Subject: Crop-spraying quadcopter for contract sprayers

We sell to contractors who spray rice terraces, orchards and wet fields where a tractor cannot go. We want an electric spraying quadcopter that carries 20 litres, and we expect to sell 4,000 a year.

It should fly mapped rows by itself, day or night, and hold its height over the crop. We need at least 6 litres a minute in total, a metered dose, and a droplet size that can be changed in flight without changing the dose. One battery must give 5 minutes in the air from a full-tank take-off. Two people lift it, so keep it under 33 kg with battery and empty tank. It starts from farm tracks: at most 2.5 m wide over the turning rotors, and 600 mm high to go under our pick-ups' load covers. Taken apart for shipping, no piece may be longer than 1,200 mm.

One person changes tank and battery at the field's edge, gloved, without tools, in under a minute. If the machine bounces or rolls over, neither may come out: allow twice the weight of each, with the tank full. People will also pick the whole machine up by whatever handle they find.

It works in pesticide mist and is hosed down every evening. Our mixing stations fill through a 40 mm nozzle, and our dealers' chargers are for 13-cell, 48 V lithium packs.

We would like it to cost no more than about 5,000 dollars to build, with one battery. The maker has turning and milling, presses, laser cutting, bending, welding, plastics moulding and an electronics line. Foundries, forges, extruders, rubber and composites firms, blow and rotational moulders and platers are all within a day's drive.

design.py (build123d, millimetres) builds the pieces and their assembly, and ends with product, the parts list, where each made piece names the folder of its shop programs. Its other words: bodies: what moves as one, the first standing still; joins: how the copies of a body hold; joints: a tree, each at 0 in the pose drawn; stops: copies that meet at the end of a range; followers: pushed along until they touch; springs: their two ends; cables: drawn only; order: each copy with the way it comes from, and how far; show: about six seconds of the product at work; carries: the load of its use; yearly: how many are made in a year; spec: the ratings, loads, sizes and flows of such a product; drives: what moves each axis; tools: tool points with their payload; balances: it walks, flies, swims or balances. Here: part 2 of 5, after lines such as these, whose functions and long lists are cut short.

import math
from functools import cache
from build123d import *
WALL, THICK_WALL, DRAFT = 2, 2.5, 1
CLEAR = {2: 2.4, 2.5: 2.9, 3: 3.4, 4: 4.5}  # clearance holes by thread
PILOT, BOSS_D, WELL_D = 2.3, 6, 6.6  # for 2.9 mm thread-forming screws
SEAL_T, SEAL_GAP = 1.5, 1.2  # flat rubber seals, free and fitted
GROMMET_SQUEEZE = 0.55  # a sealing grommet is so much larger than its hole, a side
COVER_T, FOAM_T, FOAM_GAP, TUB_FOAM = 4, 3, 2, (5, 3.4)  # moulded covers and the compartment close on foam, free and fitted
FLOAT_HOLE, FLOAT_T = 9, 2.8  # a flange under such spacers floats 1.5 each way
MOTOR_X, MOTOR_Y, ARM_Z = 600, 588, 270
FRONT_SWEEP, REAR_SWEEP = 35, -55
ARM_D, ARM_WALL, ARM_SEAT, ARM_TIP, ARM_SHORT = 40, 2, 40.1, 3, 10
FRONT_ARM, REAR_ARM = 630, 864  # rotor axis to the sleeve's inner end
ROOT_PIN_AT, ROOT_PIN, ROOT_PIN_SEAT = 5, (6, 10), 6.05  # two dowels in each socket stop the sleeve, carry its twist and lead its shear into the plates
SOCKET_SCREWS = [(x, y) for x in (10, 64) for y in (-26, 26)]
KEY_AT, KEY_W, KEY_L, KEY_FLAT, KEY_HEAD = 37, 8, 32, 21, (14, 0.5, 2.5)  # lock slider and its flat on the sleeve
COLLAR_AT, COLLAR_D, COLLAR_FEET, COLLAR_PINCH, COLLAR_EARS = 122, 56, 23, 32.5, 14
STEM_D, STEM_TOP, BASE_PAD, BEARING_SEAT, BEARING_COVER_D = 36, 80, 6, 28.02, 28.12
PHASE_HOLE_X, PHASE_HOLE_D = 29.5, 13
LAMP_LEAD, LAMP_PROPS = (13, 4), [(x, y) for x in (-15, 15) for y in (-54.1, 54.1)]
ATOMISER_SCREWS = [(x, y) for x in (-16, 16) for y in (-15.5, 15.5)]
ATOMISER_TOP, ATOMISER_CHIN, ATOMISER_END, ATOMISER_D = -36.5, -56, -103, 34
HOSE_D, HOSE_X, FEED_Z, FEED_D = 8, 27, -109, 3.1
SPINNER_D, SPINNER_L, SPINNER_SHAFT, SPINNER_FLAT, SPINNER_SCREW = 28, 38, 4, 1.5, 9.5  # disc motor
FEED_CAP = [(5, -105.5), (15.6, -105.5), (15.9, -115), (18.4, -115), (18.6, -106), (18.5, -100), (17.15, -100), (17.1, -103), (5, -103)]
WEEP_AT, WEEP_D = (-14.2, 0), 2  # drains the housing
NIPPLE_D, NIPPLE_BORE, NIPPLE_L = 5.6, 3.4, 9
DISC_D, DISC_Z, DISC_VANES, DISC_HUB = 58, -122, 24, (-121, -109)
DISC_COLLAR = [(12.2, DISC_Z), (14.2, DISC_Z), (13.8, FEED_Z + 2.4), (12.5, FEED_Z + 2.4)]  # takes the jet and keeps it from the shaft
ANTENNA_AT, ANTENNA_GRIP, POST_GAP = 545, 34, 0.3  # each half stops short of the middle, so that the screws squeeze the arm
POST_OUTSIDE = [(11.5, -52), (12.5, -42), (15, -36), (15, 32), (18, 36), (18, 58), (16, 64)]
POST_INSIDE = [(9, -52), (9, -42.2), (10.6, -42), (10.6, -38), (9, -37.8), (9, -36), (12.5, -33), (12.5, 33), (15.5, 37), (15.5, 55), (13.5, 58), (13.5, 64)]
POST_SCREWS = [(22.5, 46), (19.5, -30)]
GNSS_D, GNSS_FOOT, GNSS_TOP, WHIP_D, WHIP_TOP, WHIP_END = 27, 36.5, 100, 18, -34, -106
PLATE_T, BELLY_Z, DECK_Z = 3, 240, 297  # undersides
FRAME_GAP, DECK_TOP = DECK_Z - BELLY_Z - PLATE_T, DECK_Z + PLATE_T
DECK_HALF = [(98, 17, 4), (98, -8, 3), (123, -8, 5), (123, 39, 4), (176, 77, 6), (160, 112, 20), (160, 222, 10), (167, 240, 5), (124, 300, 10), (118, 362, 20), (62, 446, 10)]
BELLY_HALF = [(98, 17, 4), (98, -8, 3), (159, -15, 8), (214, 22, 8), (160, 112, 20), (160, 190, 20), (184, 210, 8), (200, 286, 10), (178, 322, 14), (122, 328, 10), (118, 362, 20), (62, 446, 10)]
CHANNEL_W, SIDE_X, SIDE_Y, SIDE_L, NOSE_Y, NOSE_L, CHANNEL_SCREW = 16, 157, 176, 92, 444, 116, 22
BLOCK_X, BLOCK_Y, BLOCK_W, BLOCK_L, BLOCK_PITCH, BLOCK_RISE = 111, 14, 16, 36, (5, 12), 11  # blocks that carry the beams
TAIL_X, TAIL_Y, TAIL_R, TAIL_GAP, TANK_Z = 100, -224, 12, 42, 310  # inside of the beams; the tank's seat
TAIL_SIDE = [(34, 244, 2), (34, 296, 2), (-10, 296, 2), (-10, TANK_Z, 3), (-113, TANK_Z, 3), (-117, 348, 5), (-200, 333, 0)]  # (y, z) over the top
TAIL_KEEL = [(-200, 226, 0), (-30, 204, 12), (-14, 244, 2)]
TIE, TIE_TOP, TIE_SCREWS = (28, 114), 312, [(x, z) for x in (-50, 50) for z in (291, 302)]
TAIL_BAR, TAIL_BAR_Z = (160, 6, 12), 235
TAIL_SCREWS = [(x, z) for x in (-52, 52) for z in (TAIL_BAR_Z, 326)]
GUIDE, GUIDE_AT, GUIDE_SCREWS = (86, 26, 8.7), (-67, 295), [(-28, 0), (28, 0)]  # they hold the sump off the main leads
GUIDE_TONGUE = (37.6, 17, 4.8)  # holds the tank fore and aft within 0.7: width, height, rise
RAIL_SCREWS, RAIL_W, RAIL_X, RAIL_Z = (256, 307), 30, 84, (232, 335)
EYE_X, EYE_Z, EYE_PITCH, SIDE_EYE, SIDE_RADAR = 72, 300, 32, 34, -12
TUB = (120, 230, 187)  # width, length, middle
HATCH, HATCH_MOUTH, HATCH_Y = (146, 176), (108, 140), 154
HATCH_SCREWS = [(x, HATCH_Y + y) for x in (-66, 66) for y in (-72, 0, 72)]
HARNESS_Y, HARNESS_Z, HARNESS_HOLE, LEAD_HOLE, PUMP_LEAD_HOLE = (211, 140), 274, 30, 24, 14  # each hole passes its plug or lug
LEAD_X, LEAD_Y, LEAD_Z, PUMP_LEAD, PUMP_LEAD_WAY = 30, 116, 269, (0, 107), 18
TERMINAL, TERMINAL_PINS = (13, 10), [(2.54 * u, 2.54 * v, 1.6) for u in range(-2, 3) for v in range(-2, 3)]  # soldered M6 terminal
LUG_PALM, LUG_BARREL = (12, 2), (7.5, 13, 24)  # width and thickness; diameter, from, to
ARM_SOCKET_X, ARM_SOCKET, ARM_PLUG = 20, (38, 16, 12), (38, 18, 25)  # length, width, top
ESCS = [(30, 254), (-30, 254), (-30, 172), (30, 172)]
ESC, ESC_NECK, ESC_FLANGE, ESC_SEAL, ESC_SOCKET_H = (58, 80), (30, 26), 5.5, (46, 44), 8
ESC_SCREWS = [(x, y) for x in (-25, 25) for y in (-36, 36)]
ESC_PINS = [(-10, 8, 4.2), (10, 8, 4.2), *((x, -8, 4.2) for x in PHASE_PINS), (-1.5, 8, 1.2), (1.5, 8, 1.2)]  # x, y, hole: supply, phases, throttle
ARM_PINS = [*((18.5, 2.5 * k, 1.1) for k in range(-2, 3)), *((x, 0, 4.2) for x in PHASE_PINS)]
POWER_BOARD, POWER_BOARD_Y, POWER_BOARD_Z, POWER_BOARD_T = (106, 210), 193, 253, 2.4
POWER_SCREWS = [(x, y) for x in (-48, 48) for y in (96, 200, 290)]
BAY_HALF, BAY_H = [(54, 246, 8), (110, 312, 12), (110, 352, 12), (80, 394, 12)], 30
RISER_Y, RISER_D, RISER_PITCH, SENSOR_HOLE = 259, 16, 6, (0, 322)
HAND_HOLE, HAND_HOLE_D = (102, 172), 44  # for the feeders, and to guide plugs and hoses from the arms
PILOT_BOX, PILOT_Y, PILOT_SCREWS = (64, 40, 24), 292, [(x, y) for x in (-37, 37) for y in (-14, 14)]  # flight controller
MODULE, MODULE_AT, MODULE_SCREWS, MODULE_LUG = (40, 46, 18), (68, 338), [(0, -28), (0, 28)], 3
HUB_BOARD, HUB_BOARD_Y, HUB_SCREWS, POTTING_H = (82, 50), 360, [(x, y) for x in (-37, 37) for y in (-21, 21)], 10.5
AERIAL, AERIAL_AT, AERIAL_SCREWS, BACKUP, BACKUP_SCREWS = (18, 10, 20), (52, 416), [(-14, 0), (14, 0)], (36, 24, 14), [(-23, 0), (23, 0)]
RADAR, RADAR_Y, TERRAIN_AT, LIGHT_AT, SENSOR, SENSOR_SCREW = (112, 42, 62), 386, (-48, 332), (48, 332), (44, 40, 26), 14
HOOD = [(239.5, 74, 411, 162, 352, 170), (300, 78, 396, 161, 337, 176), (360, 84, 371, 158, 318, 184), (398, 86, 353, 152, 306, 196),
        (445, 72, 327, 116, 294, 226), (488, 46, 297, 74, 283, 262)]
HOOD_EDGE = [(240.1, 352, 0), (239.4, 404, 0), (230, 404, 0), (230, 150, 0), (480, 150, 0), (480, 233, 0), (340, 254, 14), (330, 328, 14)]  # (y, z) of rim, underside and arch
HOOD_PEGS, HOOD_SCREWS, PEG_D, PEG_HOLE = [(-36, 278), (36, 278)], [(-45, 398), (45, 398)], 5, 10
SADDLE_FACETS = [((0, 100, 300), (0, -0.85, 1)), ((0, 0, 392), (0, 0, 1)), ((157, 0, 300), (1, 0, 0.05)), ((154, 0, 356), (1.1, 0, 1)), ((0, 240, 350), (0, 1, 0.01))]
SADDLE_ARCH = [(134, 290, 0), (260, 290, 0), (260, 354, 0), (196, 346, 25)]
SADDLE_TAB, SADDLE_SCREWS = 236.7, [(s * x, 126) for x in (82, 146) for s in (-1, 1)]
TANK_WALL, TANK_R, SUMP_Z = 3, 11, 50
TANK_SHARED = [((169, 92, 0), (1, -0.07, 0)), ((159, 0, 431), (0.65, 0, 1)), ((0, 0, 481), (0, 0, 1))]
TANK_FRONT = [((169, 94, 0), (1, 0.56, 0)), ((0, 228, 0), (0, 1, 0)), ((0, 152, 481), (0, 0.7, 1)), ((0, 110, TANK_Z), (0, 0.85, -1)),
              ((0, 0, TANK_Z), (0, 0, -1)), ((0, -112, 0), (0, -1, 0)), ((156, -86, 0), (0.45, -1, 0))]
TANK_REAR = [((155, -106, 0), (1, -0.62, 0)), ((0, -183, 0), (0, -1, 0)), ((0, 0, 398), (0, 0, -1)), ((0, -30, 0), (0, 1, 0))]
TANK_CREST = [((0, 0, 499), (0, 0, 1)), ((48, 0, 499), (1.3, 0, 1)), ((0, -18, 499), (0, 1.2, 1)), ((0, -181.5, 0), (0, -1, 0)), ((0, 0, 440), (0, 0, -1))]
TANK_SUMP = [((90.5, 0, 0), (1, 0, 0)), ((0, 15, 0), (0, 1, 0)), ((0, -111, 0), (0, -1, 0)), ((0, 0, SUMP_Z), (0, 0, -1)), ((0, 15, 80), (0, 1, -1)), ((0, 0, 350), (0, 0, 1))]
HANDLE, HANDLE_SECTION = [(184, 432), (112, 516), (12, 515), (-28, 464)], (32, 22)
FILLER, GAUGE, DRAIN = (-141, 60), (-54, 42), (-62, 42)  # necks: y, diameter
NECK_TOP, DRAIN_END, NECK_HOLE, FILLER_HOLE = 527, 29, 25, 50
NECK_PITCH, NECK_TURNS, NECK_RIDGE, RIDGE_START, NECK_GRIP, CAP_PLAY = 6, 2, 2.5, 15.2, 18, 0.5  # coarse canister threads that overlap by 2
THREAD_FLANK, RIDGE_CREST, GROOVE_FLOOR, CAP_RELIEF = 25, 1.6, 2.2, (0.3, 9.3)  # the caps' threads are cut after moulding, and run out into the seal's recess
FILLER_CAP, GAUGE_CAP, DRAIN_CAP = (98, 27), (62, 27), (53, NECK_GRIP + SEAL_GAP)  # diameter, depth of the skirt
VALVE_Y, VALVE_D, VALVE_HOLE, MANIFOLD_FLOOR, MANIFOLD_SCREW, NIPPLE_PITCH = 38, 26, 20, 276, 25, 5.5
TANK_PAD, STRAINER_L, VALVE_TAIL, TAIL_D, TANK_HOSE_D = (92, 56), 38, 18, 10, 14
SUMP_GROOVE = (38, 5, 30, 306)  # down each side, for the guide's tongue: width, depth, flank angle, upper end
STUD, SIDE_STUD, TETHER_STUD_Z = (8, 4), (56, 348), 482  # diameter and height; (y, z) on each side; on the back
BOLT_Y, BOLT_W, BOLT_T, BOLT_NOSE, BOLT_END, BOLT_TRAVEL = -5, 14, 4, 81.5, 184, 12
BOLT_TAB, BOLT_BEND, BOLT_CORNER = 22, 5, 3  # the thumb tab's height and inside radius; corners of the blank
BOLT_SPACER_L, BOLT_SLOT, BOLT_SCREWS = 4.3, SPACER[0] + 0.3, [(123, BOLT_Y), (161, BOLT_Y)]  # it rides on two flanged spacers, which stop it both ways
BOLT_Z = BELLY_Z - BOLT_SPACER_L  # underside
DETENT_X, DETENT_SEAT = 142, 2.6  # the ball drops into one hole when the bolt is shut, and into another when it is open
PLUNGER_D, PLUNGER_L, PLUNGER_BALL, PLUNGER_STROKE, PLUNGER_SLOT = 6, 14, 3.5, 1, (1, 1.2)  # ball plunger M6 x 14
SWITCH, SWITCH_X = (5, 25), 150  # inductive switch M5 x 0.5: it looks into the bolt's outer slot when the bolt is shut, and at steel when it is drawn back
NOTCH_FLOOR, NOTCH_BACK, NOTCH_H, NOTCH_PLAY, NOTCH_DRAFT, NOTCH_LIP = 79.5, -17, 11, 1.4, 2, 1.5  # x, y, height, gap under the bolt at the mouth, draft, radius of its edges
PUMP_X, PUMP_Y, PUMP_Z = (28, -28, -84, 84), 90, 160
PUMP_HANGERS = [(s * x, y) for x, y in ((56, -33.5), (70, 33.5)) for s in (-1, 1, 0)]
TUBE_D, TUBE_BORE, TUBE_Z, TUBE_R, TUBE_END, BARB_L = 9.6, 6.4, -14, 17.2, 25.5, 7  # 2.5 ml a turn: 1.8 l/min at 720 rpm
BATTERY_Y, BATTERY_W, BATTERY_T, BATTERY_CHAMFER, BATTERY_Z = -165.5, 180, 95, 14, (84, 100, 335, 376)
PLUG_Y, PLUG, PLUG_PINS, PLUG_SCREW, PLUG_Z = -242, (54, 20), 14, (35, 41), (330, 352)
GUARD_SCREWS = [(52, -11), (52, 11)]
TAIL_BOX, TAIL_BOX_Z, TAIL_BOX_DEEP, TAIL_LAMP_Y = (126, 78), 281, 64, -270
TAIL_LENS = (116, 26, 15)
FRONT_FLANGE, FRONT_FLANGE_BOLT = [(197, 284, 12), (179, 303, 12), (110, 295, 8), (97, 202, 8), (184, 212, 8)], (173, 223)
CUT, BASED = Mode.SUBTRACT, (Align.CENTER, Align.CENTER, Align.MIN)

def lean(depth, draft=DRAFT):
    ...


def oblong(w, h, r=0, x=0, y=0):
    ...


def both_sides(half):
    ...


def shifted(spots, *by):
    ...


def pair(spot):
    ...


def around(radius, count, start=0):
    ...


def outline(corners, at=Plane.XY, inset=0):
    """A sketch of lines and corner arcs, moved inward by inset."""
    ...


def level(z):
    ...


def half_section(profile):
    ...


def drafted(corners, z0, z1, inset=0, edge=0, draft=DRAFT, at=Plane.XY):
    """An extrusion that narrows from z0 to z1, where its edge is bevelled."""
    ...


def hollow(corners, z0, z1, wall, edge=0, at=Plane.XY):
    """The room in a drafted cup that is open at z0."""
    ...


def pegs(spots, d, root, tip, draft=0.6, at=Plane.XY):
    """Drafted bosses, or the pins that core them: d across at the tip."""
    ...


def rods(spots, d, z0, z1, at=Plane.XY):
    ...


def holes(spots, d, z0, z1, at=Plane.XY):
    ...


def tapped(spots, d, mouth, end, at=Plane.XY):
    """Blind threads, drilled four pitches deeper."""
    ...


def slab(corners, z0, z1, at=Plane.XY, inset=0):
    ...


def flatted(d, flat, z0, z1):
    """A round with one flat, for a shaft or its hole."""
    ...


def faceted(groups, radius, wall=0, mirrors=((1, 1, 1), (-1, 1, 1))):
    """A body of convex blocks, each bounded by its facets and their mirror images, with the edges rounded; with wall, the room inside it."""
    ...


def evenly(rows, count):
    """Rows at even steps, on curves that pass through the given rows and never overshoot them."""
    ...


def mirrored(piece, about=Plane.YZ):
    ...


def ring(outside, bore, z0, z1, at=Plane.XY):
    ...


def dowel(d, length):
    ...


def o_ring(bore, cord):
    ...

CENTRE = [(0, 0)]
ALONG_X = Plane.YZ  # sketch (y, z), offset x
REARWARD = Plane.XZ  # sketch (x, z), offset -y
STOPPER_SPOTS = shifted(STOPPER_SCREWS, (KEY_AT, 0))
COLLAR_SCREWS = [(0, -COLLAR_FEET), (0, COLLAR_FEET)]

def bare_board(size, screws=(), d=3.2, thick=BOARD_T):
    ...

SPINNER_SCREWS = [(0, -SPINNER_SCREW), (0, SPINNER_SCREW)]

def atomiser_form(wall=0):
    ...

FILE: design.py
def make_atomiser_housing():
    with BuildPart() as housing:
        add(atomiser_form())
        add(atomiser_form(WALL), mode=CUT)
        add(pegs(ATOMISER_SCREWS, BOSS_D, ATOMISER_CHIN + 1, ATOMISER_TOP))
        add(pegs(ATOMISER_SCREWS, CLEAR[3], ATOMISER_TOP, ATOMISER_CHIN), mode=CUT)
        holes([(HOSE_X, 0)], HOSE_D + 0.4, ATOMISER_CHIN, ATOMISER_CHIN + 3)
    return housing.part


def feed_bore():
    return rods([(0, FEED_Z)], FEED_D, 15, HOSE_X + 40, ALONG_X)[0]


def make_feed_cap():
    with BuildPart() as cap:
        revolve(half_section(FEED_CAP))
        add(drafted(oblong(16, 7, 1, HOSE_X - 2), FEED_Z + 3, FEED_Z - 3))
        add(pegs([(HOSE_X, 0)], NIPPLE_D, FEED_Z + 3, FEED_Z + 3 + NIPPLE_L))
        holes([(HOSE_X, 0)], FEED_D - 0.3, FEED_Z, FEED_Z + 3 + NIPPLE_L)
        add(feed_bore(), mode=CUT)
        holes(SPINNER_SCREWS, CLEAR[2.5], ATOMISER_END - 3, ATOMISER_END)
        holes([WEEP_AT], WEEP_D, ATOMISER_END - 3, ATOMISER_END)
    return cap.part


def make_feed_plug():
    return dowel(3, 4)


def hose_clip(hose, nipple):
    """As closed, with the end of the hose under it."""
    with BuildPart() as clip:
        Cylinder(hose / 2, NIPPLE_L - 1, align=BASED)
        add(rods(CENTRE, hose + 1, 1.5, 6.5))
        add(slab(oblong(3.4, 3, 0.6, 0, hose / 2 + 0.6), 1.5, 6.5))
        Hole(nipple / 2 + 0.05)
    return clip.part


def make_hose_clip():
    return hose_clip(HOSE_D, NIPPLE_D)


def make_disc_motor():
    with BuildPart() as motor:
        add(rods(CENTRE, SPINNER_D, ATOMISER_END, ATOMISER_END + SPINNER_L))
        chamfer(motor.edges(), 0.6)
        add(rods(CENTRE, 9.9, ATOMISER_END - 2, ATOMISER_END))
        holes(CENTRE, SPINNER_SHAFT + 0.1, ATOMISER_END - 2, ATOMISER_END + 24)
        holes(SPINNER_SCREWS, 2.5, ATOMISER_END, ATOMISER_END + 5)
    return motor.part


def make_disc_shaft():
    with BuildPart() as shaft:
        add(flatted(SPINNER_SHAFT, SPINNER_FLAT, *DISC_HUB))
        add(rods(CENTRE, SPINNER_SHAFT, DISC_HUB[1], ATOMISER_END + 24))
        holes(CENTRE, 2, DISC_HUB[0], DISC_HUB[0] + 5)
    return shaft.part


def make_spray_disc():
    tips, roots = around(DISC_D / 2, 2 * DISC_VANES), around(DISC_D / 2 - 1.2, 2 * DISC_VANES, 90 / DISC_VANES)
    with BuildPart() as disc:
        extrude(outline([p for pair in zip(tips, roots) for p in pair], level(DISC_Z - WALL)), WALL)
        add(pegs(CENTRE, 8, DISC_Z, DISC_HUB[1]))
        revolve(half_section(DISC_COLLAR))
        with PolarLocations(0, DISC_VANES):
            add(drafted(oblong(11, 1.4, 0, 21.5), DISC_Z, DISC_Z + 3, draft=2))
        add(flatted(SPINNER_SHAFT, SPINNER_FLAT, *DISC_HUB), mode=CUT)
        add(pegs(CENTRE, SPINNER_SHAFT + 0.2, DISC_HUB[1], DISC_HUB[0] + 6), mode=CUT)
        holes(CENTRE, CLEAR[2], DISC_Z - WALL, DISC_HUB[0])
    return disc.part


# Antenna post: two like halves

def post_room():
    with BuildPart() as room:
        revolve(half_section([(0, POST_INSIDE[0][1]), *POST_INSIDE, (0, POST_INSIDE[-1][1])]))
        add(rods(CENTRE, ARM_SEAT, -ANTENNA_GRIP / 2 - 1, ANTENNA_GRIP / 2 + 1, ALONG_X))
    return room.part


def make_antenna_clamp():
    low, high = POST_OUTSIDE[0][1], POST_OUTSIDE[-1][1]
    with BuildPart() as clamp:
        revolve(half_section([(0, low), *POST_OUTSIDE, (0, high)]))
        add(rods(CENTRE, ARM_D + 2 * THICK_WALL, -ANTENNA_GRIP, ANTENNA_GRIP, ALONG_X)[0] & drafted(oblong(ANTENNA_GRIP, 60), 0, 30, at=REARWARD))
        add(drafted(oblong(80, high - low - 0.2, 0, 0, (low + high) / 2), POST_GAP, 30, at=REARWARD), mode=Mode.INTERSECT)
        add([drafted(oblong(2 * x + 9, 10, 4, 0, z), POST_GAP, 3, at=REARWARD) for x, z in POST_SCREWS])
        add(pegs(POST_SCREWS, BOSS_D, 3, 8, at=REARWARD))
        add(post_room(), mode=CUT)
        holes(POST_SCREWS, PILOT, 0, 8, REARWARD)
        holes([(-x, z) for x, z in POST_SCREWS], CLEAR[3], 0, 3, REARWARD)
    return clamp.part


def make_rtk_antenna():
    with BuildPart() as antenna:
        add(rods(CENTRE, GNSS_D, GNSS_FOOT, GNSS_TOP))
        fillet(antenna.edges().group_by(Axis.Z)[-1], 3)
        add(rods(CENTRE, GNSS_D + 3, GNSS_FOOT, GNSS_FOOT + 19.1))
    return antenna.part


def make_radio_antenna():
    with BuildPart() as antenna:
        add(rods(CENTRE, WHIP_D, WHIP_END, WHIP_TOP))
        fillet(antenna.edges().group_by(Axis.Z)[0], 3)
        add(rods(CENTRE, WHIP_D + 3, WHIP_TOP - 7.9, WHIP_TOP - 4.1))
    return antenna.part


# Tank

NECKS = {"Filler": (Pos(0, FILLER[0], NECK_TOP), FILLER[1]), "Gauge": (Pos(0, GAUGE[0], NECK_TOP), GAUGE[1]), "Drain": (Pos(0, DRAIN[0], DRAIN_END) * Rot(180, 0, 0), DRAIN[1])}


def thread_form(root, crest, z, width, turns, crown=0):
    """The ridge or the groove of a right-handed thread, rising from z."""
    foot, land = root - 0.5, width / 2
    half, tip = land + lean(crest - crown - foot, THREAD_FLANK), [(crest, z)] if crown else []
    path = Edge.make_helix(NECK_PITCH, NECK_PITCH * turns, root, (0, 0, z))
    return Solid.sweep(half_section([(foot, z - half), (crest - crown, z - land), *tip, (crest - crown, z + land), (foot, z + half)]), path, is_frenet=True)


def sump_groove(wall):
    (wide, deep, flank, end), side = SUMP_GROOVE, TANK_SUMP[0][0][0]
    return drafted(oblong(wide, end, 8, GUIDE_AT[0], end / 2), side, side - deep - wall, -wall / math.cos(math.radians(flank)), draft=flank, at=ALONG_X)


def sump_notch(wall):
    """Open to the front; its ledge lies under the tank bolt."""
    side, long = TANK_SUMP[0][0][0], 2 * (TANK_SUMP[1][0][1] - NOTCH_BACK)
    mouth = oblong(long, NOTCH_H, 3, NOTCH_BACK + long / 2, BOLT_Z - NOTCH_PLAY + NOTCH_H / 2)
    notch = Solid.extrude_taper(-outline(mouth, ALONG_X.offset(side + 1), -wall), (NOTCH_FLOOR - wall - side - 1, 0, 0), NOTCH_DRAFT)
    return notch.fillet(NOTCH_LIP + wall, notch.edges().group_by(Axis.X)[0])


@cache
def tank_body(wall=0):
    """The moulded shape with its necks still shut; with wall, the room inside."""
    with BuildPart() as body:
        add(faceted([TANK_SHARED + TANK_FRONT, TANK_SHARED + TANK_REAR], TANK_R, wall))
        overhang = body.faces().filter_by(Plane.XY).sort_by(Axis.Z)[1]
        fillet(overhang.edges().sort_by_distance((0, 0, overhang.center().Z))[0], 1 + wall)
        add(faceted([TANK_CREST], 9, wall))
        fillet(body.edges(Select.NEW), 1 + wall)
        add(faceted([TANK_SUMP], 16, wall))
        fillet(body.edges(Select.NEW), 1 + wall)
        with BuildLine(Plane.YZ) as grip:
            FilletPolyline(*HANDLE, radius=24)
        start = Plane(grip.wire() @ 0, x_dir=(1, 0, 0), z_dir=grip.wire() % 0)
        sweep(outline(oblong(*HANDLE_SECTION, 8), start, wall), grip.wire())
        fillet(body.edges(Select.NEW), 1 + wall)
        for (y, d), root, end in ((FILLER, 480, NECK_TOP - wall), (GAUGE, 480, NECK_TOP - wall), (DRAIN, SUMP_Z + 10, DRAIN_END + wall)):
            revolve(Pos(0, y) * half_section([(0, root), (d / 2 - wall, root), (d / 2 - wall, end, 1), (0, end)]), Axis((0, y, 0), (0, 0, 1)))
            fillet(body.edges(Select.NEW), 1 + wall)
        add([sump_groove(wall), sump_groove(wall).mirror(Plane.YZ)], mode=CUT)
        add([sump_notch(wall), sump_notch(wall).mirror(Plane.YZ)], mode=CUT)
        fillet(body.edges(Select.NEW), NOTCH_LIP)
        if not wall:
            add([at * thread_form(d / 2, d / 2 + NECK_RIDGE, -RIDGE_START, RIDGE_CREST, NECK_TURNS, 0.12) for at, d in NECKS.values()])
    return body.part


def make_tank():
    with BuildPart() as tank:
        add(tank_body())
        add(tank_body(TANK_WALL), mode=CUT)
        holes([(0, FILLER[0])], FILLER_HOLE, NECK_TOP - 5, NECK_TOP)
        holes([(0, GAUGE[0])], NECK_HOLE, NECK_TOP - 5, NECK_TOP)
        holes([(0, DRAIN[0])], NECK_HOLE, DRAIN_END, DRAIN_END + 5)
        holes([(0, VALVE_Y)], VALVE_HOLE, TANK_Z - 1, TANK_Z + 5)
    return tank.part


def cap_moulding(size, neck, hole=0, grips=8):
    """The sealing face lies on z = 0, the skirts hang from it."""
    (d, deep), mouth = size, -NECK_GRIP - SEAL_GAP
    with BuildPart() as cap:
        add(pegs(CENTRE, d, -deep, THICK_WALL, DRAFT))
        fillet(cap.edges().group_by(Axis.Z)[-1], 2)
        with PolarLocations(d / 2 - 0.6, grips, 180 / grips):
            add(pegs(CENTRE, 3.2, -deep, -0.5, DRAFT))
        if deep > 1 - mouth:
            add(pegs(CENTRE, d - 2 * THICK_WALL, -deep, 0, DRAFT), mode=CUT)
            add(pegs(CENTRE, neck + 2 * (NECK_RIDGE + CAP_PLAY + WALL), 0, mouth, DRAFT))
        add(pegs(CENTRE, neck, mouth, 0), mode=CUT)
        if hole:
            Hole(hole / 2)
    return cap.part


def screw_cap(moulding, neck):
    bore = neck / 2 + CAP_PLAY
    turn = thread_form(bore, bore + NECK_RIDGE, CAP_PLAY - SEAL_GAP - RIDGE_START, GROOVE_FLOOR, 1)
    with BuildPart() as cap:
        add(moulding)
        holes(CENTRE, 2 * bore, -NECK_GRIP - SEAL_GAP, 0)
        holes(CENTRE, seal_recess(neck), -CAP_RELIEF[0], -CAP_RELIEF[1])
        for k in range(-1, 2):
            add(Pos(0, 0, k * NECK_PITCH) * turn, mode=CUT)
    return cap.part


def seal_recess(neck):
    return neck + 2 * (NECK_RIDGE + CAP_PLAY) + 0.2


def filler_moulding():
    with BuildPart() as cap:
        add(cap_moulding(FILLER_CAP, FILLER[1], 6))
        revolve(half_section([(27, THICK_WALL), (30, THICK_WALL), (29.2, THICK_WALL + 1), (27.8, THICK_WALL + 1)]))
    return cap.part


def gauge_moulding():
    return cap_moulding(GAUGE_CAP, GAUGE[1], 22, 12)


def drain_moulding():
    return cap_moulding(DRAIN_CAP, DRAIN[1])


def make_filler_cap():
    return screw_cap(filler_moulding(), FILLER[1])


def make_gauge_cap():
    return screw_cap(gauge_moulding(), GAUGE[1])


def make_drain_cap():
    return screw_cap(drain_moulding(), DRAIN[1])


def neck_seal(neck):
    return ring(seal_recess(neck) + 0.08, neck - 10, 0, SEAL_T)


def make_filler_seal():
    return neck_seal(FILLER[1])


def make_neck_seal():
    return neck_seal(GAUGE[1])


def make_vent_plug():
    with BuildPart() as vent:
        revolve(half_section([(0.8, -5), (2.8, -5), (3.7, -THICK_WALL), (3, -THICK_WALL), (3, 0), (7, 0), (6, 3), (0.8, 3.5)]))
    return vent.part


def make_float_sensor():
    with BuildPart() as sensor:
        revolve(half_section([(0, 7), (20, 7), (23, 4), (23, 0), (11, 0), (11, -8), (4, -10), (4, -380), (10, -382), (10, -410), (4, -412), (4, -420), (0, -420)]))
        with PolarLocations(16, 6):
            add(slab(oblong(3, 10, 1), 5, 8), mode=CUT)
    return sensor.part


def make_tank_filter():
    """Open at its foot: with the drain cap off, the sump empties through its slots."""
    seat = NECK_HOLE / 2 - 0.1
    with BuildPart() as strainer:
        revolve(half_section([(8, -1), (14.5, -1), (14.5, 0), (seat, 0), (seat, TANK_WALL + 0.3), (seat + 0.6, TANK_WALL + 0.6), (9.5, 8), (9.5, 24), (TAIL_D / 2, 27),
                              (TAIL_D / 2, STRAINER_L), (4, STRAINER_L), (4, 25), (8, 22)]))
        with PolarLocations(10.5, 8):
            add(slab(oblong(7, 3), TANK_WALL, 21), mode=CUT)
        add(slab(oblong(17, 2), -1, 2))  # bar to draw it out by
    return strainer.part


def make_outlet_valve():
    nose, seat = VALVE_D / 2 - 0.4, VALVE_HOLE / 2 - 0.05
    with BuildPart() as valve:
        revolve(half_section([(4, -26), (nose - 1, -26), (nose, -24), (nose, -18.7), (11, -18.7), (11, -15.3), (nose, -15.3), (nose, -4), (17, -4), (17, 0),
                              (seat, 0), (seat, 6), (TAIL_D / 2, 7), (TAIL_D / 2, VALVE_TAIL), (4, VALVE_TAIL)]))
    return valve.part


def make_tank_hose_clip():
    return hose_clip(TANK_HOSE_D, TAIL_D)


def make_tank_stud():
    r, high = STUD[0] / 2, STUD[1]
    with BuildPart() as stud:
        revolve(half_section([(0, 0), (r, 0), (r, 1), (r - 1.5, 1), (r - 1.5, 2.6), (r, 2.6), (r, high, 1), (0, high)]))
    return stud.part


def make_valve_ring():
    return o_ring(22, 2.5)


NIPPLES = [(x, y) for x in (-NIPPLE_PITCH, NIPPLE_PITCH) for y in (-NIPPLE_PITCH, NIPPLE_PITCH)]
MANIFOLD_SCREWS, MANIFOLD_TOP = pair((MANIFOLD_SCREW, 0)), DECK_TOP + FLOAT_T


def manifold_room():
    tips = MANIFOLD_FLOOR - WALL - NIPPLE_L
    lead_in = pegs(CENTRE, VALVE_D - 0.5, MANIFOLD_TOP, DECK_TOP, 25)
    return pegs(CENTRE, VALVE_D - 0.5, MANIFOLD_TOP, MANIFOLD_FLOOR) + lead_in + pegs(NIPPLES, NIPPLE_BORE, MANIFOLD_FLOOR, tips)


def make_manifold():
    """It floats further than the guides let the tank move, so the valve takes no side load."""
    under = MANIFOLD_FLOOR - WALL
    with BuildPart() as manifold:
        add(drafted(oblong(2 * MANIFOLD_SCREW + 16, 40, 14), MANIFOLD_TOP, DECK_TOP))
        add(pegs(CENTRE, VALVE_D + 2 * WALL - 0.5, DECK_TOP, under))
        add(pegs(NIPPLES, NIPPLE_D, under, under - NIPPLE_L))
        add(manifold_room(), mode=CUT)
        holes(MANIFOLD_SCREWS, FLOAT_HOLE, DECK_TOP, MANIFOLD_TOP)
        add(pegs(CENTRE, 3, MANIFOLD_FLOOR, MANIFOLD_FLOOR + 14))  # lifts the valve's pin
    return manifold.part


def make_tank_pad():
    with BuildPart() as pad:
        Cone(11, 9, TANK_Z - DECK_TOP, align=BASED)
    return pad.part


DETENT_SEATS = [(DETENT_X, 0), (DETENT_X - BOLT_TRAVEL, 0)]
BALL_Z = BOLT_Z + BOLT_T + math.sqrt(PLUNGER_BALL ** 2 - DETENT_SEAT ** 2) / 2
BALL_PRESSED = BALL_Z - PLUNGER_BALL / 2 + PLUNGER_STROKE - BELLY_Z  # in its seat


def bolt_blank(end):
    with BuildSketch() as blank:
        add(outline(oblong(end - BOLT_NOSE, BOLT_W, BOLT_CORNER, (BOLT_NOSE + end) / 2)))
        with Locations(*((x - BOLT_TRAVEL / 2, 0) for x, _ in BOLT_SCREWS)):
            SlotOverall(BOLT_TRAVEL + BOLT_SLOT, BOLT_SLOT, mode=CUT)
    return blank.face()


def make_tank_bolt():
    foot, tab = BOLT_T - BOLT_TAB, BOLT_END - BOLT_T
    side = [(BOLT_NOSE, 0), (tab, 0, BOLT_BEND), (tab, foot), (BOLT_END, foot), (BOLT_END, BOLT_T, BOLT_BEND + BOLT_T), (BOLT_NOSE, BOLT_T)]
    with BuildPart() as bolt:
        extrude(outline(side, REARWARD), BOLT_W / 2, both=True)
        fillet(bolt.edges().filter_by(Axis.X).group_by(Axis.Z)[0], BOLT_CORNER)
        extrude(bolt_blank(BOLT_END + BOLT_TAB), BOLT_TAB, both=True, mode=Mode.INTERSECT)
        holes(DETENT_SEATS, DETENT_SEAT, 0, BOLT_T)
    return bolt.part


def make_detent_plunger():
    with BuildPart() as body:
        Cylinder(PLUNGER_D / 2, PLUNGER_L, align=BASED)
        chamfer(body.edges().filter_by(GeomType.CIRCLE), 0.5)
        holes(CENTRE, PLUNGER_BALL + 0.1, 0, 0.6 * PLUNGER_L)  # room for ball and spring
        add(slab(oblong(2 * PLUNGER_D, PLUNGER_SLOT[0]), PLUNGER_L - PLUNGER_SLOT[1], PLUNGER_L), mode=CUT)
        add(ring(PLUNGER_BALL + 0.1, PLUNGER_BALL - 0.1, 0, 0.2))  # rolled in, keeps the ball
    return body.part


def make_detent_ball():
    with BuildPart() as ball:
        Sphere(PLUNGER_BALL / 2)
    return ball.part


def make_bolt_switch():
    return dowel(*SWITCH)


# Hood and saddle

@cache
def hood_body(wall=0):
    rows, sections = evenly(HOOD, 12), []
    for k, (y, crown, top, half, shoulder, chin) in enumerate(rows):
        a, b = rows[max(k - 1, 0)], rows[min(k + 1, len(rows) - 1)]
        by = [wall * math.hypot(1, (v - u) / (b[0] - a[0])) for u, v in zip(a, b)]
        y -= wall * k / (len(rows) - 1) + bool(wall) * (k == 0)
        r = min(26, (shoulder - chin) * 0.4) - wall
        side = [(half - by[3], chin + by[5], r), (half - by[3], shoulder - 0.5 * by[4], 2 * r), (crown - 0.3 * by[1], top - by[2], 3 * r)]
        sections.append(outline(both_sides(side), REARWARD.offset(-y)))
    with BuildPart() as body:
        loft(sections)
    return body.part


def hood_opening():
    return slab(HOOD_EDGE, -200, 200, ALONG_X)


def make_hood():
    nose, back = HOOD[-1][0], HOOD[0][0]
    with BuildPart() as hood:
        add(hood_body())
        add(hood_body(THICK_WALL), mode=CUT)
        add(hood_opening(), mode=CUT)
        add(pegs(HOOD_PEGS, PEG_D, 1 - nose, 9 - NOSE_Y, at=REARWARD))
        add([drafted(oblong(*rib, 0, x, z), 1 - nose, -3 - NOSE_Y, draft=0.6, at=REARWARD) for x, z in HOOD_PEGS for rib in ((18, 2.2), (2.2, 18))])
        for x, z in HOOD_SCREWS:
            boss = pegs([(x, z)], BOSS_D - 0.6, -back - 70, -back - 0.05, at=REARWARD)[0]
            web = drafted(oblong(2.8, 16, 0, x, z + 8), -back - 60, -back - 2, draft=0.6, at=REARWARD)
            add((boss + web) & hood_body(THICK_WALL / 2))
        add(pegs(HOOD_SCREWS, PILOT - 0.2, -back, -back - 14, at=REARWARD), mode=CUT)
    return hood.part


def saddle_form(wall=0):
    return faceted([SADDLE_FACETS + [((0, 0, DECK_TOP - 20), (0, 0, -1))]], 5, wall)


def saddle_openings():
    """The arch over the front arms, and the gap over hatch and sliders."""
    return [slab(SADDLE_ARCH, -200, 200, ALONG_X), drafted(oblong(300, 40, 0, 0, 100), DECK_TOP - 1, TANK_Z + 4), drafted(oblong(400, 46, 0, 0, 89), DECK_TOP - 1, TANK_Z + 4)]


def saddle_wells():
    return pegs(SADDLE_SCREWS, WELL_D, DECK_TOP + 40, DECK_TOP + THICK_WALL)


def saddle_moulding():
    with BuildPart() as saddle:
        add(saddle_form())
        add(saddle_form(THICK_WALL), mode=CUT)
        split(bisect_by=level(DECK_TOP))
        add(saddle_openings(), mode=CUT)
        add([post & saddle_form(THICK_WALL / 2) for post in pegs(SADDLE_SCREWS, WELL_D + 3.6, DECK_TOP + 40, DECK_TOP)])
        add(saddle_wells(), mode=CUT)
        holes(SADDLE_SCREWS, CLEAR[3], DECK_TOP, DECK_TOP + 3)
        add([drafted(oblong(16, 3, 0, x, SADDLE_TAB + 1.4), z - 10, z + 5, draft=0.6) for x, z in HOOD_SCREWS])
    return saddle.part


def make_tank_saddle():
    with BuildPart() as saddle:
        add(saddle_moulding())
        holes(HOOD_SCREWS, CLEAR[3], 5 - HOOD[0][0], -1 - HOOD[0][0], REARWARD)
    return saddle.part


# Centre frame

# Rotors 1 to 4: front right, front left, rear left, rear right
SIDES, ARM_LENGTHS = (1, -1, -1, 1), (FRONT_ARM, FRONT_ARM, REAR_ARM, REAR_ARM)
PODS = [Pos(side * MOTOR_X, y, ARM_Z) * Rot(0, 0, sweep if side > 0 else 180 - sweep)
        for side, (y, sweep) in zip(SIDES, [(MOTOR_Y, FRONT_SWEEP)] * 2 + [(-MOTOR_Y, REAR_SWEEP)] * 2)]
ROOTS = [pod * Pos(-length, 0, 0) for pod, length in zip(PODS, ARM_LENGTHS)]
SIDE_WALLS = [Pos(SIDE_X, SIDE_Y, ARM_Z) * Rot(0, 0, 90), Pos(-SIDE_X, SIDE_Y, ARM_Z) * Rot(0, 0, 90) * Rot(180, 0, 0)]
NOSE_WALL = Pos(0, NOSE_Y, ARM_Z) * Rot(0, 0, 180)
CHANNEL_SCREWS = [(-CHANNEL_SCREW, 10), (CHANNEL_SCREW, 10)]

BLOCK_SCREWS = [(0, -BLOCK_PITCH[0]), (0, BLOCK_PITCH[0])]
BEAM_SCREWS = [(y, z) for y in (-BLOCK_PITCH[1], BLOCK_PITCH[1]) for z in (-BLOCK_RISE, BLOCK_RISE)]
EYE_SCREWS = [(0, -EYE_PITCH / 2), (0, EYE_PITCH / 2)]
SENSOR_SCREWS = [(-SENSOR_SCREW, 0), (SENSOR_SCREW, 0)]
BELLY_UNITS, BELLY_SENSORS = ("Front radar", "Terrain sensor", "Searchlight"), [(0, RADAR_Y), TERRAIN_AT, LIGHT_AT]
DECK_WAYS = [(0, RISER_Y), SENSOR_HOLE]
HOSE_DROP, HOSE_RISER = (-26, 0), (PUMP_X[0] + TUBE_R, 32)


def plan(spots, *places):
    return [tuple((at * Pos(x, y)).position)[:2] for at in places for x, y in spots]


def plate_holes():
    """What deck and belly share, by diameter."""
    return [(CLEAR[4], plan(SOCKET_SCREWS, *ROOTS) + shifted(BLOCK_SCREWS, *pair((BLOCK_X, BLOCK_Y)))), (CLEAR[3], plan(CHANNEL_SCREWS, *SIDE_WALLS, NOSE_WALL))]


ROOT_PINS = plan([(ROOT_PIN_AT, 0)], *ROOTS)
DECK_THREADS = {3: HATCH_SCREWS + SADDLE_SCREWS + shifted(PILOT_SCREWS, (0, PILOT_Y)) + shifted(MODULE_SCREWS, *pair(MODULE_AT))
                + shifted(AERIAL_SCREWS, *pair(AERIAL_AT)) + shifted(BACKUP_SCREWS, (0, AERIAL_AT[1])), 4: shifted(MANIFOLD_SCREWS, (0, VALVE_Y))}
BELLY_THREADS = {2.5: shifted(ESC_SCREWS, *ESCS), 3: shifted(PUMP_HANGERS, (0, PUMP_Y)) + POWER_SCREWS,
                 4: both_sides(BOLT_SCREWS), PLUNGER_D: pair((DETENT_X, BOLT_Y)), SWITCH[0]: pair((SWITCH_X, BOLT_Y))}


def deck_blank():
    ways = [(VALVE_D + 8, [(0, VALVE_Y)]), (RISER_D, DECK_WAYS), (HAND_HOLE_D, pair(HAND_HOLE)), (CLEAR[4], plan(STOPPER_SPOTS, *ROOTS))]
    with BuildSketch() as blank:
        add(outline(both_sides(DECK_HALF)))
        add(outline(oblong(*HATCH_MOUTH, 10, 0, HATCH_Y)), mode=CUT)
        for root in ROOTS:
            add(Pos(0, 0, -ARM_Z) * root * outline(oblong(KEY_W + 0.3, KEY_L + 2, 0.8, KEY_AT)), mode=CUT)
        for d, spots in plate_holes() + ways:
            with Locations(*spots):
                Circle(d / 2, mode=CUT)
    return blank.face()


def belly_blank():
    ways = [(VALVE_D, [(0, VALVE_Y)]), (16, plan([HOSE_DROP], *ROOTS[2:])), (PUMP_LEAD_HOLE, [PUMP_LEAD]), (23, pair(HOSE_RISER)), (8, BELLY_SENSORS)]
    bolts = (CLEAR[4], plan(shifted(COLLAR_SCREWS, (COLLAR_AT, 0)), *ROOTS[2:]) + pair(FRONT_FLANGE_BOLT))
    with BuildSketch() as blank:
        add(outline(both_sides(BELLY_HALF)))
        with Locations(*ESCS):
            RectangleRounded(ESC_NECK[0] + 1, ESC_NECK[1] + 1, 4, mode=CUT)
        for d, spots in plate_holes() + ways + [bolts, (CLEAR[3], shifted(SENSOR_SCREWS, *BELLY_SENSORS))]:
            with Locations(*spots):
                Circle(d / 2, mode=CUT)
    return blank.face()


def frame_plate(blank, tapped_holes):
    with BuildPart() as plate:
        extrude(blank, PLATE_T)
        for d, spots in [*tapped_holes.items(), (ROOT_PIN_SEAT, ROOT_PINS)]:
            with Locations(*spots):
                Hole(d / 2)
    return plate.part


def make_deck_plate():
    return frame_plate(deck_blank(), DECK_THREADS)


def make_belly_plate():
    return frame_plate(belly_blank(), BELLY_THREADS)


def channel_section():
    half = FRAME_GAP / 2
    return outline([(0, -half), (CHANNEL_W, -half), (CHANNEL_W, PLATE_T - half), (PLATE_T, PLATE_T - half), (PLATE_T, half - PLATE_T), (CHANNEL_W, half - PLATE_T), (CHANNEL_W, half), (0, half)])


SIDE_WALL_HOLES = [(CLEAR[4], shifted(EYE_SCREWS, (SIDE_EYE, 0))), (CLEAR[3], shifted(SENSOR_SCREWS, (SIDE_RADAR, 0))), (8, [(SIDE_RADAR, 0)])]
NOSE_WALL_HOLES = [(PEG_HOLE, shifted(HOOD_PEGS, (0, -ARM_Z)))]


def channel(length, web_holes):
    with BuildPart() as wall:
        extrude(ALONG_X * channel_section(), length / 2, both=True)
        holes(CHANNEL_SCREWS, 3, -FRAME_GAP, FRAME_GAP)  # M3
        for d, spots in web_holes:
            holes(spots, d, 0, -PLATE_T, REARWARD)
    return wall.part


def make_side_wall():
    return channel(SIDE_L, SIDE_WALL_HOLES)


def make_front_stiffener():
    return channel(NOSE_L, NOSE_WALL_HOLES)


def make_beam_block():
    with BuildPart() as block:
        Box(BLOCK_W, BLOCK_L, FRAME_GAP)
        for end in (1, -1):
            tapped(BLOCK_SCREWS, 4, end * FRAME_GAP / 2, end * (FRAME_GAP / 2 - 9))
        tapped(BEAM_SCREWS, 4, -BLOCK_W / 2, 9 - BLOCK_W / 2, ALONG_X)
    return block.part


BEAM_SIDE_HOLES = shifted(BEAM_SCREWS, (BLOCK_Y, ARM_Z)) + [(BATTERY_Y, z) for z in RAIL_SCREWS]
BRACKET_BACK_HOLES = shifted(EYE_SCREWS, (EYE_X, EYE_Z)) + [(EYE_X, TAIL_BAR_Z)]
BEAM_BACK_HOLES = [spot for spot in TIE_SCREWS + TAIL_SCREWS if spot[0] > 0] + BRACKET_BACK_HOLES


def make_beam_right():
    inside = [(0, TAIL_Y, 0), (TAIL_X, TAIL_Y, TAIL_R), (TAIL_X, 100, 0), (0, 100, 0)]
    end = [(TAIL_Y - 10, TAIL_SIDE[-1][1]), (TAIL_Y - 10, TAIL_KEEL[0][1])]
    with BuildPart() as beam:
        extrude(outline(inside, inset=-PLATE_T), 400)
        extrude(outline(inside), 400, mode=CUT)
        add(slab(TAIL_SIDE + end + TAIL_KEEL, TAIL_GAP, TAIL_X + 10, ALONG_X), mode=Mode.INTERSECT)
        holes(BEAM_SIDE_HOLES, CLEAR[4], TAIL_X, TAIL_X + PLATE_T, ALONG_X)
        holes(shifted(GUIDE_SCREWS, GUIDE_AT), CLEAR[3], TAIL_X, TAIL_X + PLATE_T, ALONG_X)
        holes(BEAM_BACK_HOLES, CLEAR[4], -TAIL_Y, PLATE_T - TAIL_Y, REARWARD)
        holes(shifted(GUARD_SCREWS, (0, ARM_Z)), CLEAR[3], -TAIL_Y, PLATE_T - TAIL_Y, REARWARD)
    return beam.part


def make_beam_left():
    return mirrored(make_beam_right())


TAIL_BACK = TAIL_Y - PLATE_T
TIE_WAYS = [(16, pair((PLUG_PINS, PLUG_Y))), (7, [(0, PLUG_Y)])]  # main leads and data lead


def tie_section():
    y, z, leg = TAIL_BACK, TIE_TOP, TIE[0]
    return outline([(y, z), (y - leg, z), (y - leg, z - PLATE_T), (y - PLATE_T, z - PLATE_T), (y - PLATE_T, z - leg), (y, z - leg)])


def make_tail_tie():
    with BuildPart() as tie:
        extrude(ALONG_X * tie_section(), TIE[1] / 2, both=True)
        holes(TIE_SCREWS, CLEAR[4], -TAIL_BACK, PLATE_T - TAIL_BACK, REARWARD)
        for d, spots in TIE_WAYS:
            holes(spots, d, TIE_TOP - PLATE_T, TIE_TOP)
        holes(pair((PLUG_SCREW[0], PLUG_Y)), 4, TIE_TOP - PLATE_T, TIE_TOP)  # M4
    return tie.part


TAIL_BAR_THREADS = TAIL_SCREWS[::2] + pair(BRACKET_BACK_HOLES[-1])


def make_tail_bar():
    with BuildPart() as bar:
        extrude(outline(oblong(TAIL_BAR[0], TAIL_BAR[2], 0, 0, TAIL_BAR_Z), REARWARD.offset(-TAIL_Y)), -TAIL_BAR[1])
        holes(TAIL_BAR_THREADS, 4, -TAIL_Y, -TAIL_Y - TAIL_BAR[1], REARWARD)  # M4
    return bar.part


def guide_tongue(wall=0):
    wide, high, rise = GUIDE_TONGUE
    return drafted(oblong(wide, high, 8), GUIDE[2] - wall, GUIDE[2] + rise - wall, 0.6 * wall, draft=SUMP_GROOVE[2])


def guide_room():
    return [hollow(oblong(*GUIDE[:2], 6), 0, GUIDE[2], THICK_WALL, 4), guide_tongue(THICK_WALL)]


def make_tank_guide():
    with BuildPart() as guide:
        add(drafted(oblong(*GUIDE[:2], 6), 0, GUIDE[2], edge=4))
        add(guide_tongue())
        add(guide_room(), mode=CUT)
        add(pegs(GUIDE_SCREWS, BOSS_D, GUIDE[2] - 1, 0))
        holes(GUIDE_SCREWS, PILOT, 0, GUIDE[2] - 1.5)
    return guide.part


TAIL_WIRES = [(LAMP_LEAD[0], TAIL_LAMP_Y + side * LAMP_LEAD[1]) for side in (1, -1)]
TAIL_ROOF = Pos(0, TAIL_LAMP_Y, TAIL_BOX_Z + TAIL_BOX[1] / 2 - lean(TAIL_LAMP_Y - TAIL_BACK)) * Rot(DRAFT, 0, 0)


def tail_box_room(wall=THICK_WALL):
    notch = drafted(oblong(84, 14, 0, 0, TAIL_BOX_Z + TAIL_BOX[1] / 2), -TAIL_BACK - 1, 27 - TAIL_BACK, at=REARWARD)
    return [hollow(oblong(*TAIL_BOX, 7, 0, TAIL_BOX_Z), -TAIL_BACK, TAIL_BOX_DEEP - TAIL_BACK, wall, 4, REARWARD), notch]


def tail_box_moulding():
    with BuildPart() as case:
        add(drafted(oblong(*TAIL_BOX, 7, 0, TAIL_BOX_Z), -TAIL_BACK, TAIL_BOX_DEEP - TAIL_BACK, edge=4, at=REARWARD))
        add([drafted(oblong(14, 103, 4, x, TAIL_BOX_Z - 0.5), -TAIL_BACK, 3 - TAIL_BACK, at=REARWARD) for x, _ in TAIL_SCREWS[::2]])
        add(tail_box_room(), mode=CUT)
        holes(TAIL_SCREWS, CLEAR[4], -TAIL_BACK, 3 - TAIL_BACK, REARWARD)
    return case.part


def make_tail_box():
    with BuildPart() as case:
        add(tail_box_moulding())
        holes(TAIL_WIRES, 5, TIE_TOP, TIE_TOP + 10)
    return case.part


def tail_lens_room():
    return hollow(oblong(*TAIL_LENS[:2], 7), 0, TAIL_LENS[2], WALL, 5)


def make_tail_lens():
    with BuildPart() as lens:
        add(drafted(oblong(*TAIL_LENS[:2], 7), 0, TAIL_LENS[2], edge=5))
        add(tail_lens_room(), mode=CUT)
    return lens.part


RAIL_BOSSES, INSERT_HOLE = [(0, z) for z in RAIL_SCREWS], (5, 0, -8.5)
RAIL = oblong(RAIL_W, RAIL_Z[1] - RAIL_Z[0] + 0.4, 4, 0, sum(RAIL_Z) / 2)


def rail_room():
    """Its hollow back, and the way of the main lead and the tail lamp's wire."""
    return [hollow(RAIL, 0, RAIL_X - TAIL_X, THICK_WALL, 2, ALONG_X), drafted(oblong(RAIL_W + 4, 18, 0, 0, ARM_Z + 3), 1, -9.5, at=ALONG_X)]


def rail_moulding():
    with BuildPart() as rail:
        add(drafted(RAIL, 0, RAIL_X - TAIL_X, edge=2, at=ALONG_X))
        add(rail_room(), mode=CUT)
        add(pegs(RAIL_BOSSES, 10, RAIL_X - TAIL_X + 1, 0, at=ALONG_X))
        add(pegs(RAIL_BOSSES, 4.2, 0, -13, at=ALONG_X), mode=CUT)
    return rail.part


def make_battery_rail():
    with BuildPart() as rail:
        add(rail_moulding())
        holes(RAIL_BOSSES, *INSERT_HOLE, ALONG_X)
    return rail.part


def make_nut_bar():
    with BuildPart() as bar:
        Box(10, EYE_PITCH + 12, 6, align=BASED)
        with Locations(*EYE_SCREWS):
            Hole(4 / 2)  # M4
    return bar.part


def make_tie_down_eye():
    with BuildPart() as eye:
        with Locations((0, 0, 9)):
            Torus(9, 2, rotation=(0, 90, 0))
        split(bisect_by=level(1))
        extrude(outline(oblong(10, EYE_PITCH + 12, 4.5)), WALL)
        holes(EYE_SCREWS, CLEAR[4], 0, WALL)
    return eye.part


# Electrics bay

TUB_OUTLINE, TUB_FLOOR, TUB_RIM = oblong(TUB[0], TUB[1], 10, 0, TUB[2]), BELLY_Z + PLATE_T, DECK_Z - TUB_FOAM[1]
TUB_SIDE, TUB_BACK = TUB[0] / 2 - lean(TUB_RIM - HARNESS_Z), TUB[2] - TUB[1] / 2 + lean(TUB_RIM - LEAD_Z)  # its walls at the grommets


def tub_moulding():
    with BuildPart() as tub:
        add(drafted(TUB_OUTLINE, TUB_RIM, TUB_FLOOR, edge=2))
        add(drafted(TUB_OUTLINE, TUB_RIM, TUB_RIM - WALL, -3))
        add(hollow(TUB_OUTLINE, TUB_RIM, TUB_FLOOR, WALL, 2), mode=CUT)
        add([slab(oblong(ESC_NECK[0] + 1, ESC_NECK[1] + 1, 4, x, y), TUB_FLOOR, TUB_FLOOR + WALL) for x, y in ESCS], mode=CUT)
        holes(POWER_SCREWS, CLEAR[3], TUB_FLOOR, TUB_FLOOR + WALL)
        holes([PUMP_LEAD], PUMP_LEAD_HOLE, TUB_FLOOR, TUB_FLOOR + WALL)
        holes(shifted(PUMP_HANGERS[-1:], (0, PUMP_Y)), 5, TUB_FLOOR, TUB_FLOOR + 0.8)  # room over the screw's tip
    return tub.part


def make_central_compartment():
    with BuildPart() as tub:
        add(tub_moulding())
        holes([(y, HARNESS_Z) for y in HARNESS_Y], HARNESS_HOLE, -TUB[0], TUB[0], ALONG_X)
        holes(pair((LEAD_X, LEAD_Z)), LEAD_HOLE, 2 - TUB_BACK, -4 - TUB_BACK, REARWARD)
    return tub.part


def flat_seal(corners, width, thick):
    with BuildPart() as seal:
        extrude(outline(corners), thick)
        extrude(outline(corners, inset=width), thick, mode=CUT)
    return seal.part


HATCH_SEAL = oblong(HATCH_MOUTH[0] + 13, HATCH_MOUTH[1] + 13, 16)


def make_compartment_seal():
    return flat_seal(oblong(TUB[0] + 6, TUB[1] + 6, 13), 5.2, TUB_FOAM[0])


def make_hatch_seal():
    return flat_seal(HATCH_SEAL, 4, FOAM_T)


def make_controller_seal():
    return flat_seal(oblong(*ESC_SEAL, 9), 5, SEAL_T)


ARM_LEADS = [(-5.5, 2.5, 5), (0, 2.5, 5), (5.5, 2.5, 5), (4, -3.5, 4), (-5.1, -3.5, 1.6), (-2.9, -3.5, 1.6)]  # across, up, diameter: three phases, disc motor, lamps
TAIL_LEAD_RISE = 7


def grommet(hole, panel, *leads, squeeze=0):
    """Its groove lies from z = 0 down; it grips each lead (x, y, diameter)."""
    waist = hole / 2 + squeeze
    with BuildPart() as rubber:
        revolve(half_section([(0, 1.5), (hole / 2 + 1, 1.5), (hole / 2 + 1.5, 0), (waist, 0), (waist, -panel),
                              (hole / 2 + 0.7, -panel), (hole / 2, -panel - 1.5), (0, -panel - 1.5)]))
        for x, y, d in leads:
            holes([(x, y)], d, -panel - 1.5, 1.5)
    return rubber.part


def sealing_grommet(hole, panel, *leads):
    return grommet(hole, panel, *leads, squeeze=GROMMET_SQUEEZE)


def make_harness_grommet():
    return sealing_grommet(HARNESS_HOLE, WALL, *((-across, up, d) for across, up, d in ARM_LEADS))


def make_plus_grommet():
    return sealing_grommet(LEAD_HOLE, WALL, (0, 0, 8), (0, TAIL_LEAD_RISE, 3))


def make_minus_grommet():
    return sealing_grommet(LEAD_HOLE, WALL, (0, 0, 8), (0, TAIL_LEAD_RISE, 4))


def make_riser_grommet():
    return sealing_grommet(RISER_D, PLATE_T, (RISER_PITCH / 2, 0, 5), (-RISER_PITCH / 2, 0, 5))


def make_pump_grommet():
    return sealing_grommet(PUMP_LEAD_HOLE, COVER_T, (0, 0, 6))


def make_deck_grommet():
    return grommet(RISER_D, PLATE_T, (0, 0, 13))


def make_edge_grommet():
    return grommet(HAND_HOLE_D, PLATE_T, (0, 0, HAND_HOLE_D - 4))


def make_belly_grommet():
    return sealing_grommet(PUMP_LEAD_HOLE, WALL + PLATE_T, (0, 0, 6))


def make_motor_grommet():
    return grommet(PHASE_HOLE_D, BASE_PAD, (0, 0, 11))


def make_hood_grommet():
    return grommet(PEG_HOLE, PLATE_T, (0, 0, PEG_D - 0.2))


def hatch_room():
    return [hollow(oblong(*HATCH_MOUTH, 10), 0, 8, THICK_WALL, 3), flat_seal(oblong(HATCH_MOUTH[0] + 14, HATCH_MOUTH[1] + 14, 16.5), 5, FOAM_GAP)]


def make_hatch():
    with BuildPart() as hatch:
        add(drafted(oblong(*HATCH, 12), 0, COVER_T, edge=0.6))
        add(drafted(oblong(*HATCH_MOUTH, 10), 0, 8, edge=3))
        add(hatch_room(), mode=CUT)
        holes(shifted(HATCH_SCREWS, (0, -HATCH_Y)), CLEAR[3], 0, COVER_T)
    return hatch.part


def make_speed_controller():
    neck = POWER_BOARD_Z - ESC_SOCKET_H - 0.7 - BELLY_Z  # stops short of the socket, which moves with the board
    with BuildPart() as unit:
        extrude(outline(oblong(*ESC, 4)), -ESC_FLANGE)
        extrude(outline(oblong(ESC[0] - 2, ESC[1] - 16, 4)), -30)
        with GridLocations(6, 1, 8, 1):
            add(slab(oblong(4, ESC[1]), -30, -19), mode=CUT)
        extrude(outline(oblong(ESC_SEAL[0] + 1, ESC_SEAL[1] + 1, 9)), -SEAL_GAP, mode=CUT)
        add(slab(oblong(*ESC_NECK, 4), -SEAL_GAP, neck))
        add([rods([(x, y)], hole - 0.2, neck, neck + ESC_SOCKET_H - 1)[0] for x, y, hole in ESC_PINS])
        with Locations(*ESC_SCREWS):
            Hole(CLEAR[2.5] / 2)
    return unit.part


def make_controller_socket():
    """Soldered under the board. Its sprung contacts have coned mouths, and float 0.5 each way in the housing."""
    with BuildPart() as socket:
        extrude(outline(oblong(*ESC_NECK, 4)), -ESC_SOCKET_H)
        for x, y, hole in ESC_PINS:
            holes([(x, y)], hole - 0.2, -ESC_SOCKET_H, -1)
            add(pegs([(x, y)], hole - 0.2, -ESC_SOCKET_H, 0.8 - ESC_SOCKET_H, 45), mode=CUT)
    return socket.part


POWER_BOARD_TOP = POWER_BOARD_Z + POWER_BOARD_T
TERMINALS = [Pos(x, y, POWER_BOARD_TOP) for x, y in pair((LEAD_X, LEAD_Y))]
ESC_SOCKETS = [Pos(x, y, POWER_BOARD_Z) for x, y in ESCS]
ARM_SOCKETS = [Pos(side * ARM_SOCKET_X, HARNESS_Y[k // 2], POWER_BOARD_TOP) * Rot(0, 0, 90 - 90 * side) for k, side in enumerate(SIDES)]


def pins_at(place, pins):
    """A connector on the power board: its middle, and its pins."""
    x, y, _ = place.position
    return x, y - POWER_BOARD_Y, [(*plan([(u, v)], Rot(*place.orientation))[0], d) for u, v, d in pins]


LEAD_PADS = [pins_at(place, TERMINAL_PINS) for place in TERMINALS]
ESC_PADS = [pins_at(place, ESC_PINS) for place in ESC_SOCKETS]
ARM_PADS = [pins_at(place, ARM_PINS) for place in ARM_SOCKETS]


def make_power_board():
    with BuildPart() as board:
        add(bare_board(POWER_BOARD, shifted(POWER_SCREWS, (0, -POWER_BOARD_Y)), thick=POWER_BOARD_T))
        add([rods([(x + u, y + v)], d, 0, POWER_BOARD_T)[0] for x, y, pins in LEAD_PADS + ESC_PADS + ARM_PADS for u, v, d in pins if d > 1.5], mode=CUT)
        holes(shifted([PUMP_LEAD], (0, -POWER_BOARD_Y)), PUMP_LEAD_WAY, 0, POWER_BOARD_T)
    return board.part


def make_power_terminal():
    side, high = TERMINAL
    with BuildPart() as terminal:
        Box(side, side, high, align=BASED)
        holes(CENTRE, 6, 1, high)
    return terminal.part


def make_ring_terminal():
    (wide, thick), (d, start, end) = LUG_PALM, LUG_BARREL
    with BuildPart() as lug:
        extrude(outline([(-wide / 2, -wide / 2, wide / 2 - 0.1), (wide / 2, -wide / 2), (wide / 2, wide / 2), (-wide / 2, wide / 2, wide / 2 - 0.1)]), thick)
        Hole(6.4 / 2)
        loft([outline(oblong(wide, thick, 0.4, 0, thick / 2), ALONG_X.offset(wide / 2)), outline(oblong(d, d, d / 2 - 0.1, 0, d / 2), ALONG_X.offset(start))])
        add(rods([(0, d / 2)], d - 0.1, start, end, ALONG_X))
        holes([(0, d / 2)], d - 2, start, end, ALONG_X)
    return lug.part


def make_hub_board():
    return bare_board(HUB_BOARD, HUB_SCREWS, 2.7)


ARM_PLUG_MIDDLE, ARM_PLUG_NOSE = 3, [(-14, -6), (20, -6), (20, 6), (-11, 6), (-14, 3)]  # the cut corner keys it
ARM_CATCH = [(7, 8), (8.9, 8), (8.9, 9), (8, 11), (7, 11)]
ARM_LATCH = [(9.2, 6), (10.6, 6), (10.6, 23), (9.6, 23), (9.6, 18), (8, 18), (8, 16), (9.4, 16), (9.4, 8), (8.3, 8)]


def make_arm_receptacle():
    with BuildPart() as socket:
        extrude(outline(oblong(*ARM_SOCKET[:2], 1, ARM_PLUG_MIDDLE)), ARM_SOCKET[2])
        add(slab(ARM_CATCH, -4, 4, ALONG_X))
        add(slab(ARM_PLUG_NOSE, 3, ARM_SOCKET[2], inset=-0.1), mode=CUT)
    return socket.part


def make_arm_plug():
    """Its leads leave sideways. End on, it passes the arm's socket and the harness hole."""
    with BuildPart() as plug:
        add(slab(oblong(*ARM_PLUG[:2], 2, ARM_PLUG_MIDDLE), ARM_SOCKET[2], ARM_PLUG[2]))
        add(slab(ARM_PLUG_NOSE, 3.5, ARM_SOCKET[2]))
        add(slab(ARM_LATCH, -3, 3, ALONG_X))
    return plug.part


BAY = both_sides(BAY_HALF)
HUB_POSTS, HUB_BOARD_Z = shifted(HUB_SCREWS, (0, HUB_BOARD_Y)), DECK_TOP + 7
HUB_WELL = oblong(HUB_BOARD[0] + 2, HUB_BOARD[1] + 2, 3, 0, HUB_BOARD_Y)


def hub_well(depth):
    floor = DECK_TOP + WALL
    return drafted(HUB_WELL, floor + depth, floor, -lean(depth)) - pegs(HUB_POSTS, 4.6, floor, HUB_BOARD_Z)


def make_avionics_tray():
    floor = DECK_TOP + WALL
    with BuildPart() as tray:
        add(drafted(BAY, DECK_TOP + BAY_H, DECK_TOP, edge=2))
        add(hollow(BAY, DECK_TOP + BAY_H, DECK_TOP, WALL, 2), mode=CUT)
        add(drafted(HUB_WELL, floor, floor + POTTING_H + 1, -1.8))
        add(hub_well(POTTING_H + 1), mode=CUT)
        holes(HUB_POSTS, 1.7, floor - 0.5, HUB_BOARD_Z)
        holes(shifted(PILOT_SCREWS, (0, PILOT_Y)) + shifted(MODULE_SCREWS, *pair(MODULE_AT)), CLEAR[3], DECK_TOP, floor)
        holes(DECK_WAYS, RISER_D + 3.4, DECK_TOP, floor)  # the tray drains through the sensors' grommet
    return tray.part
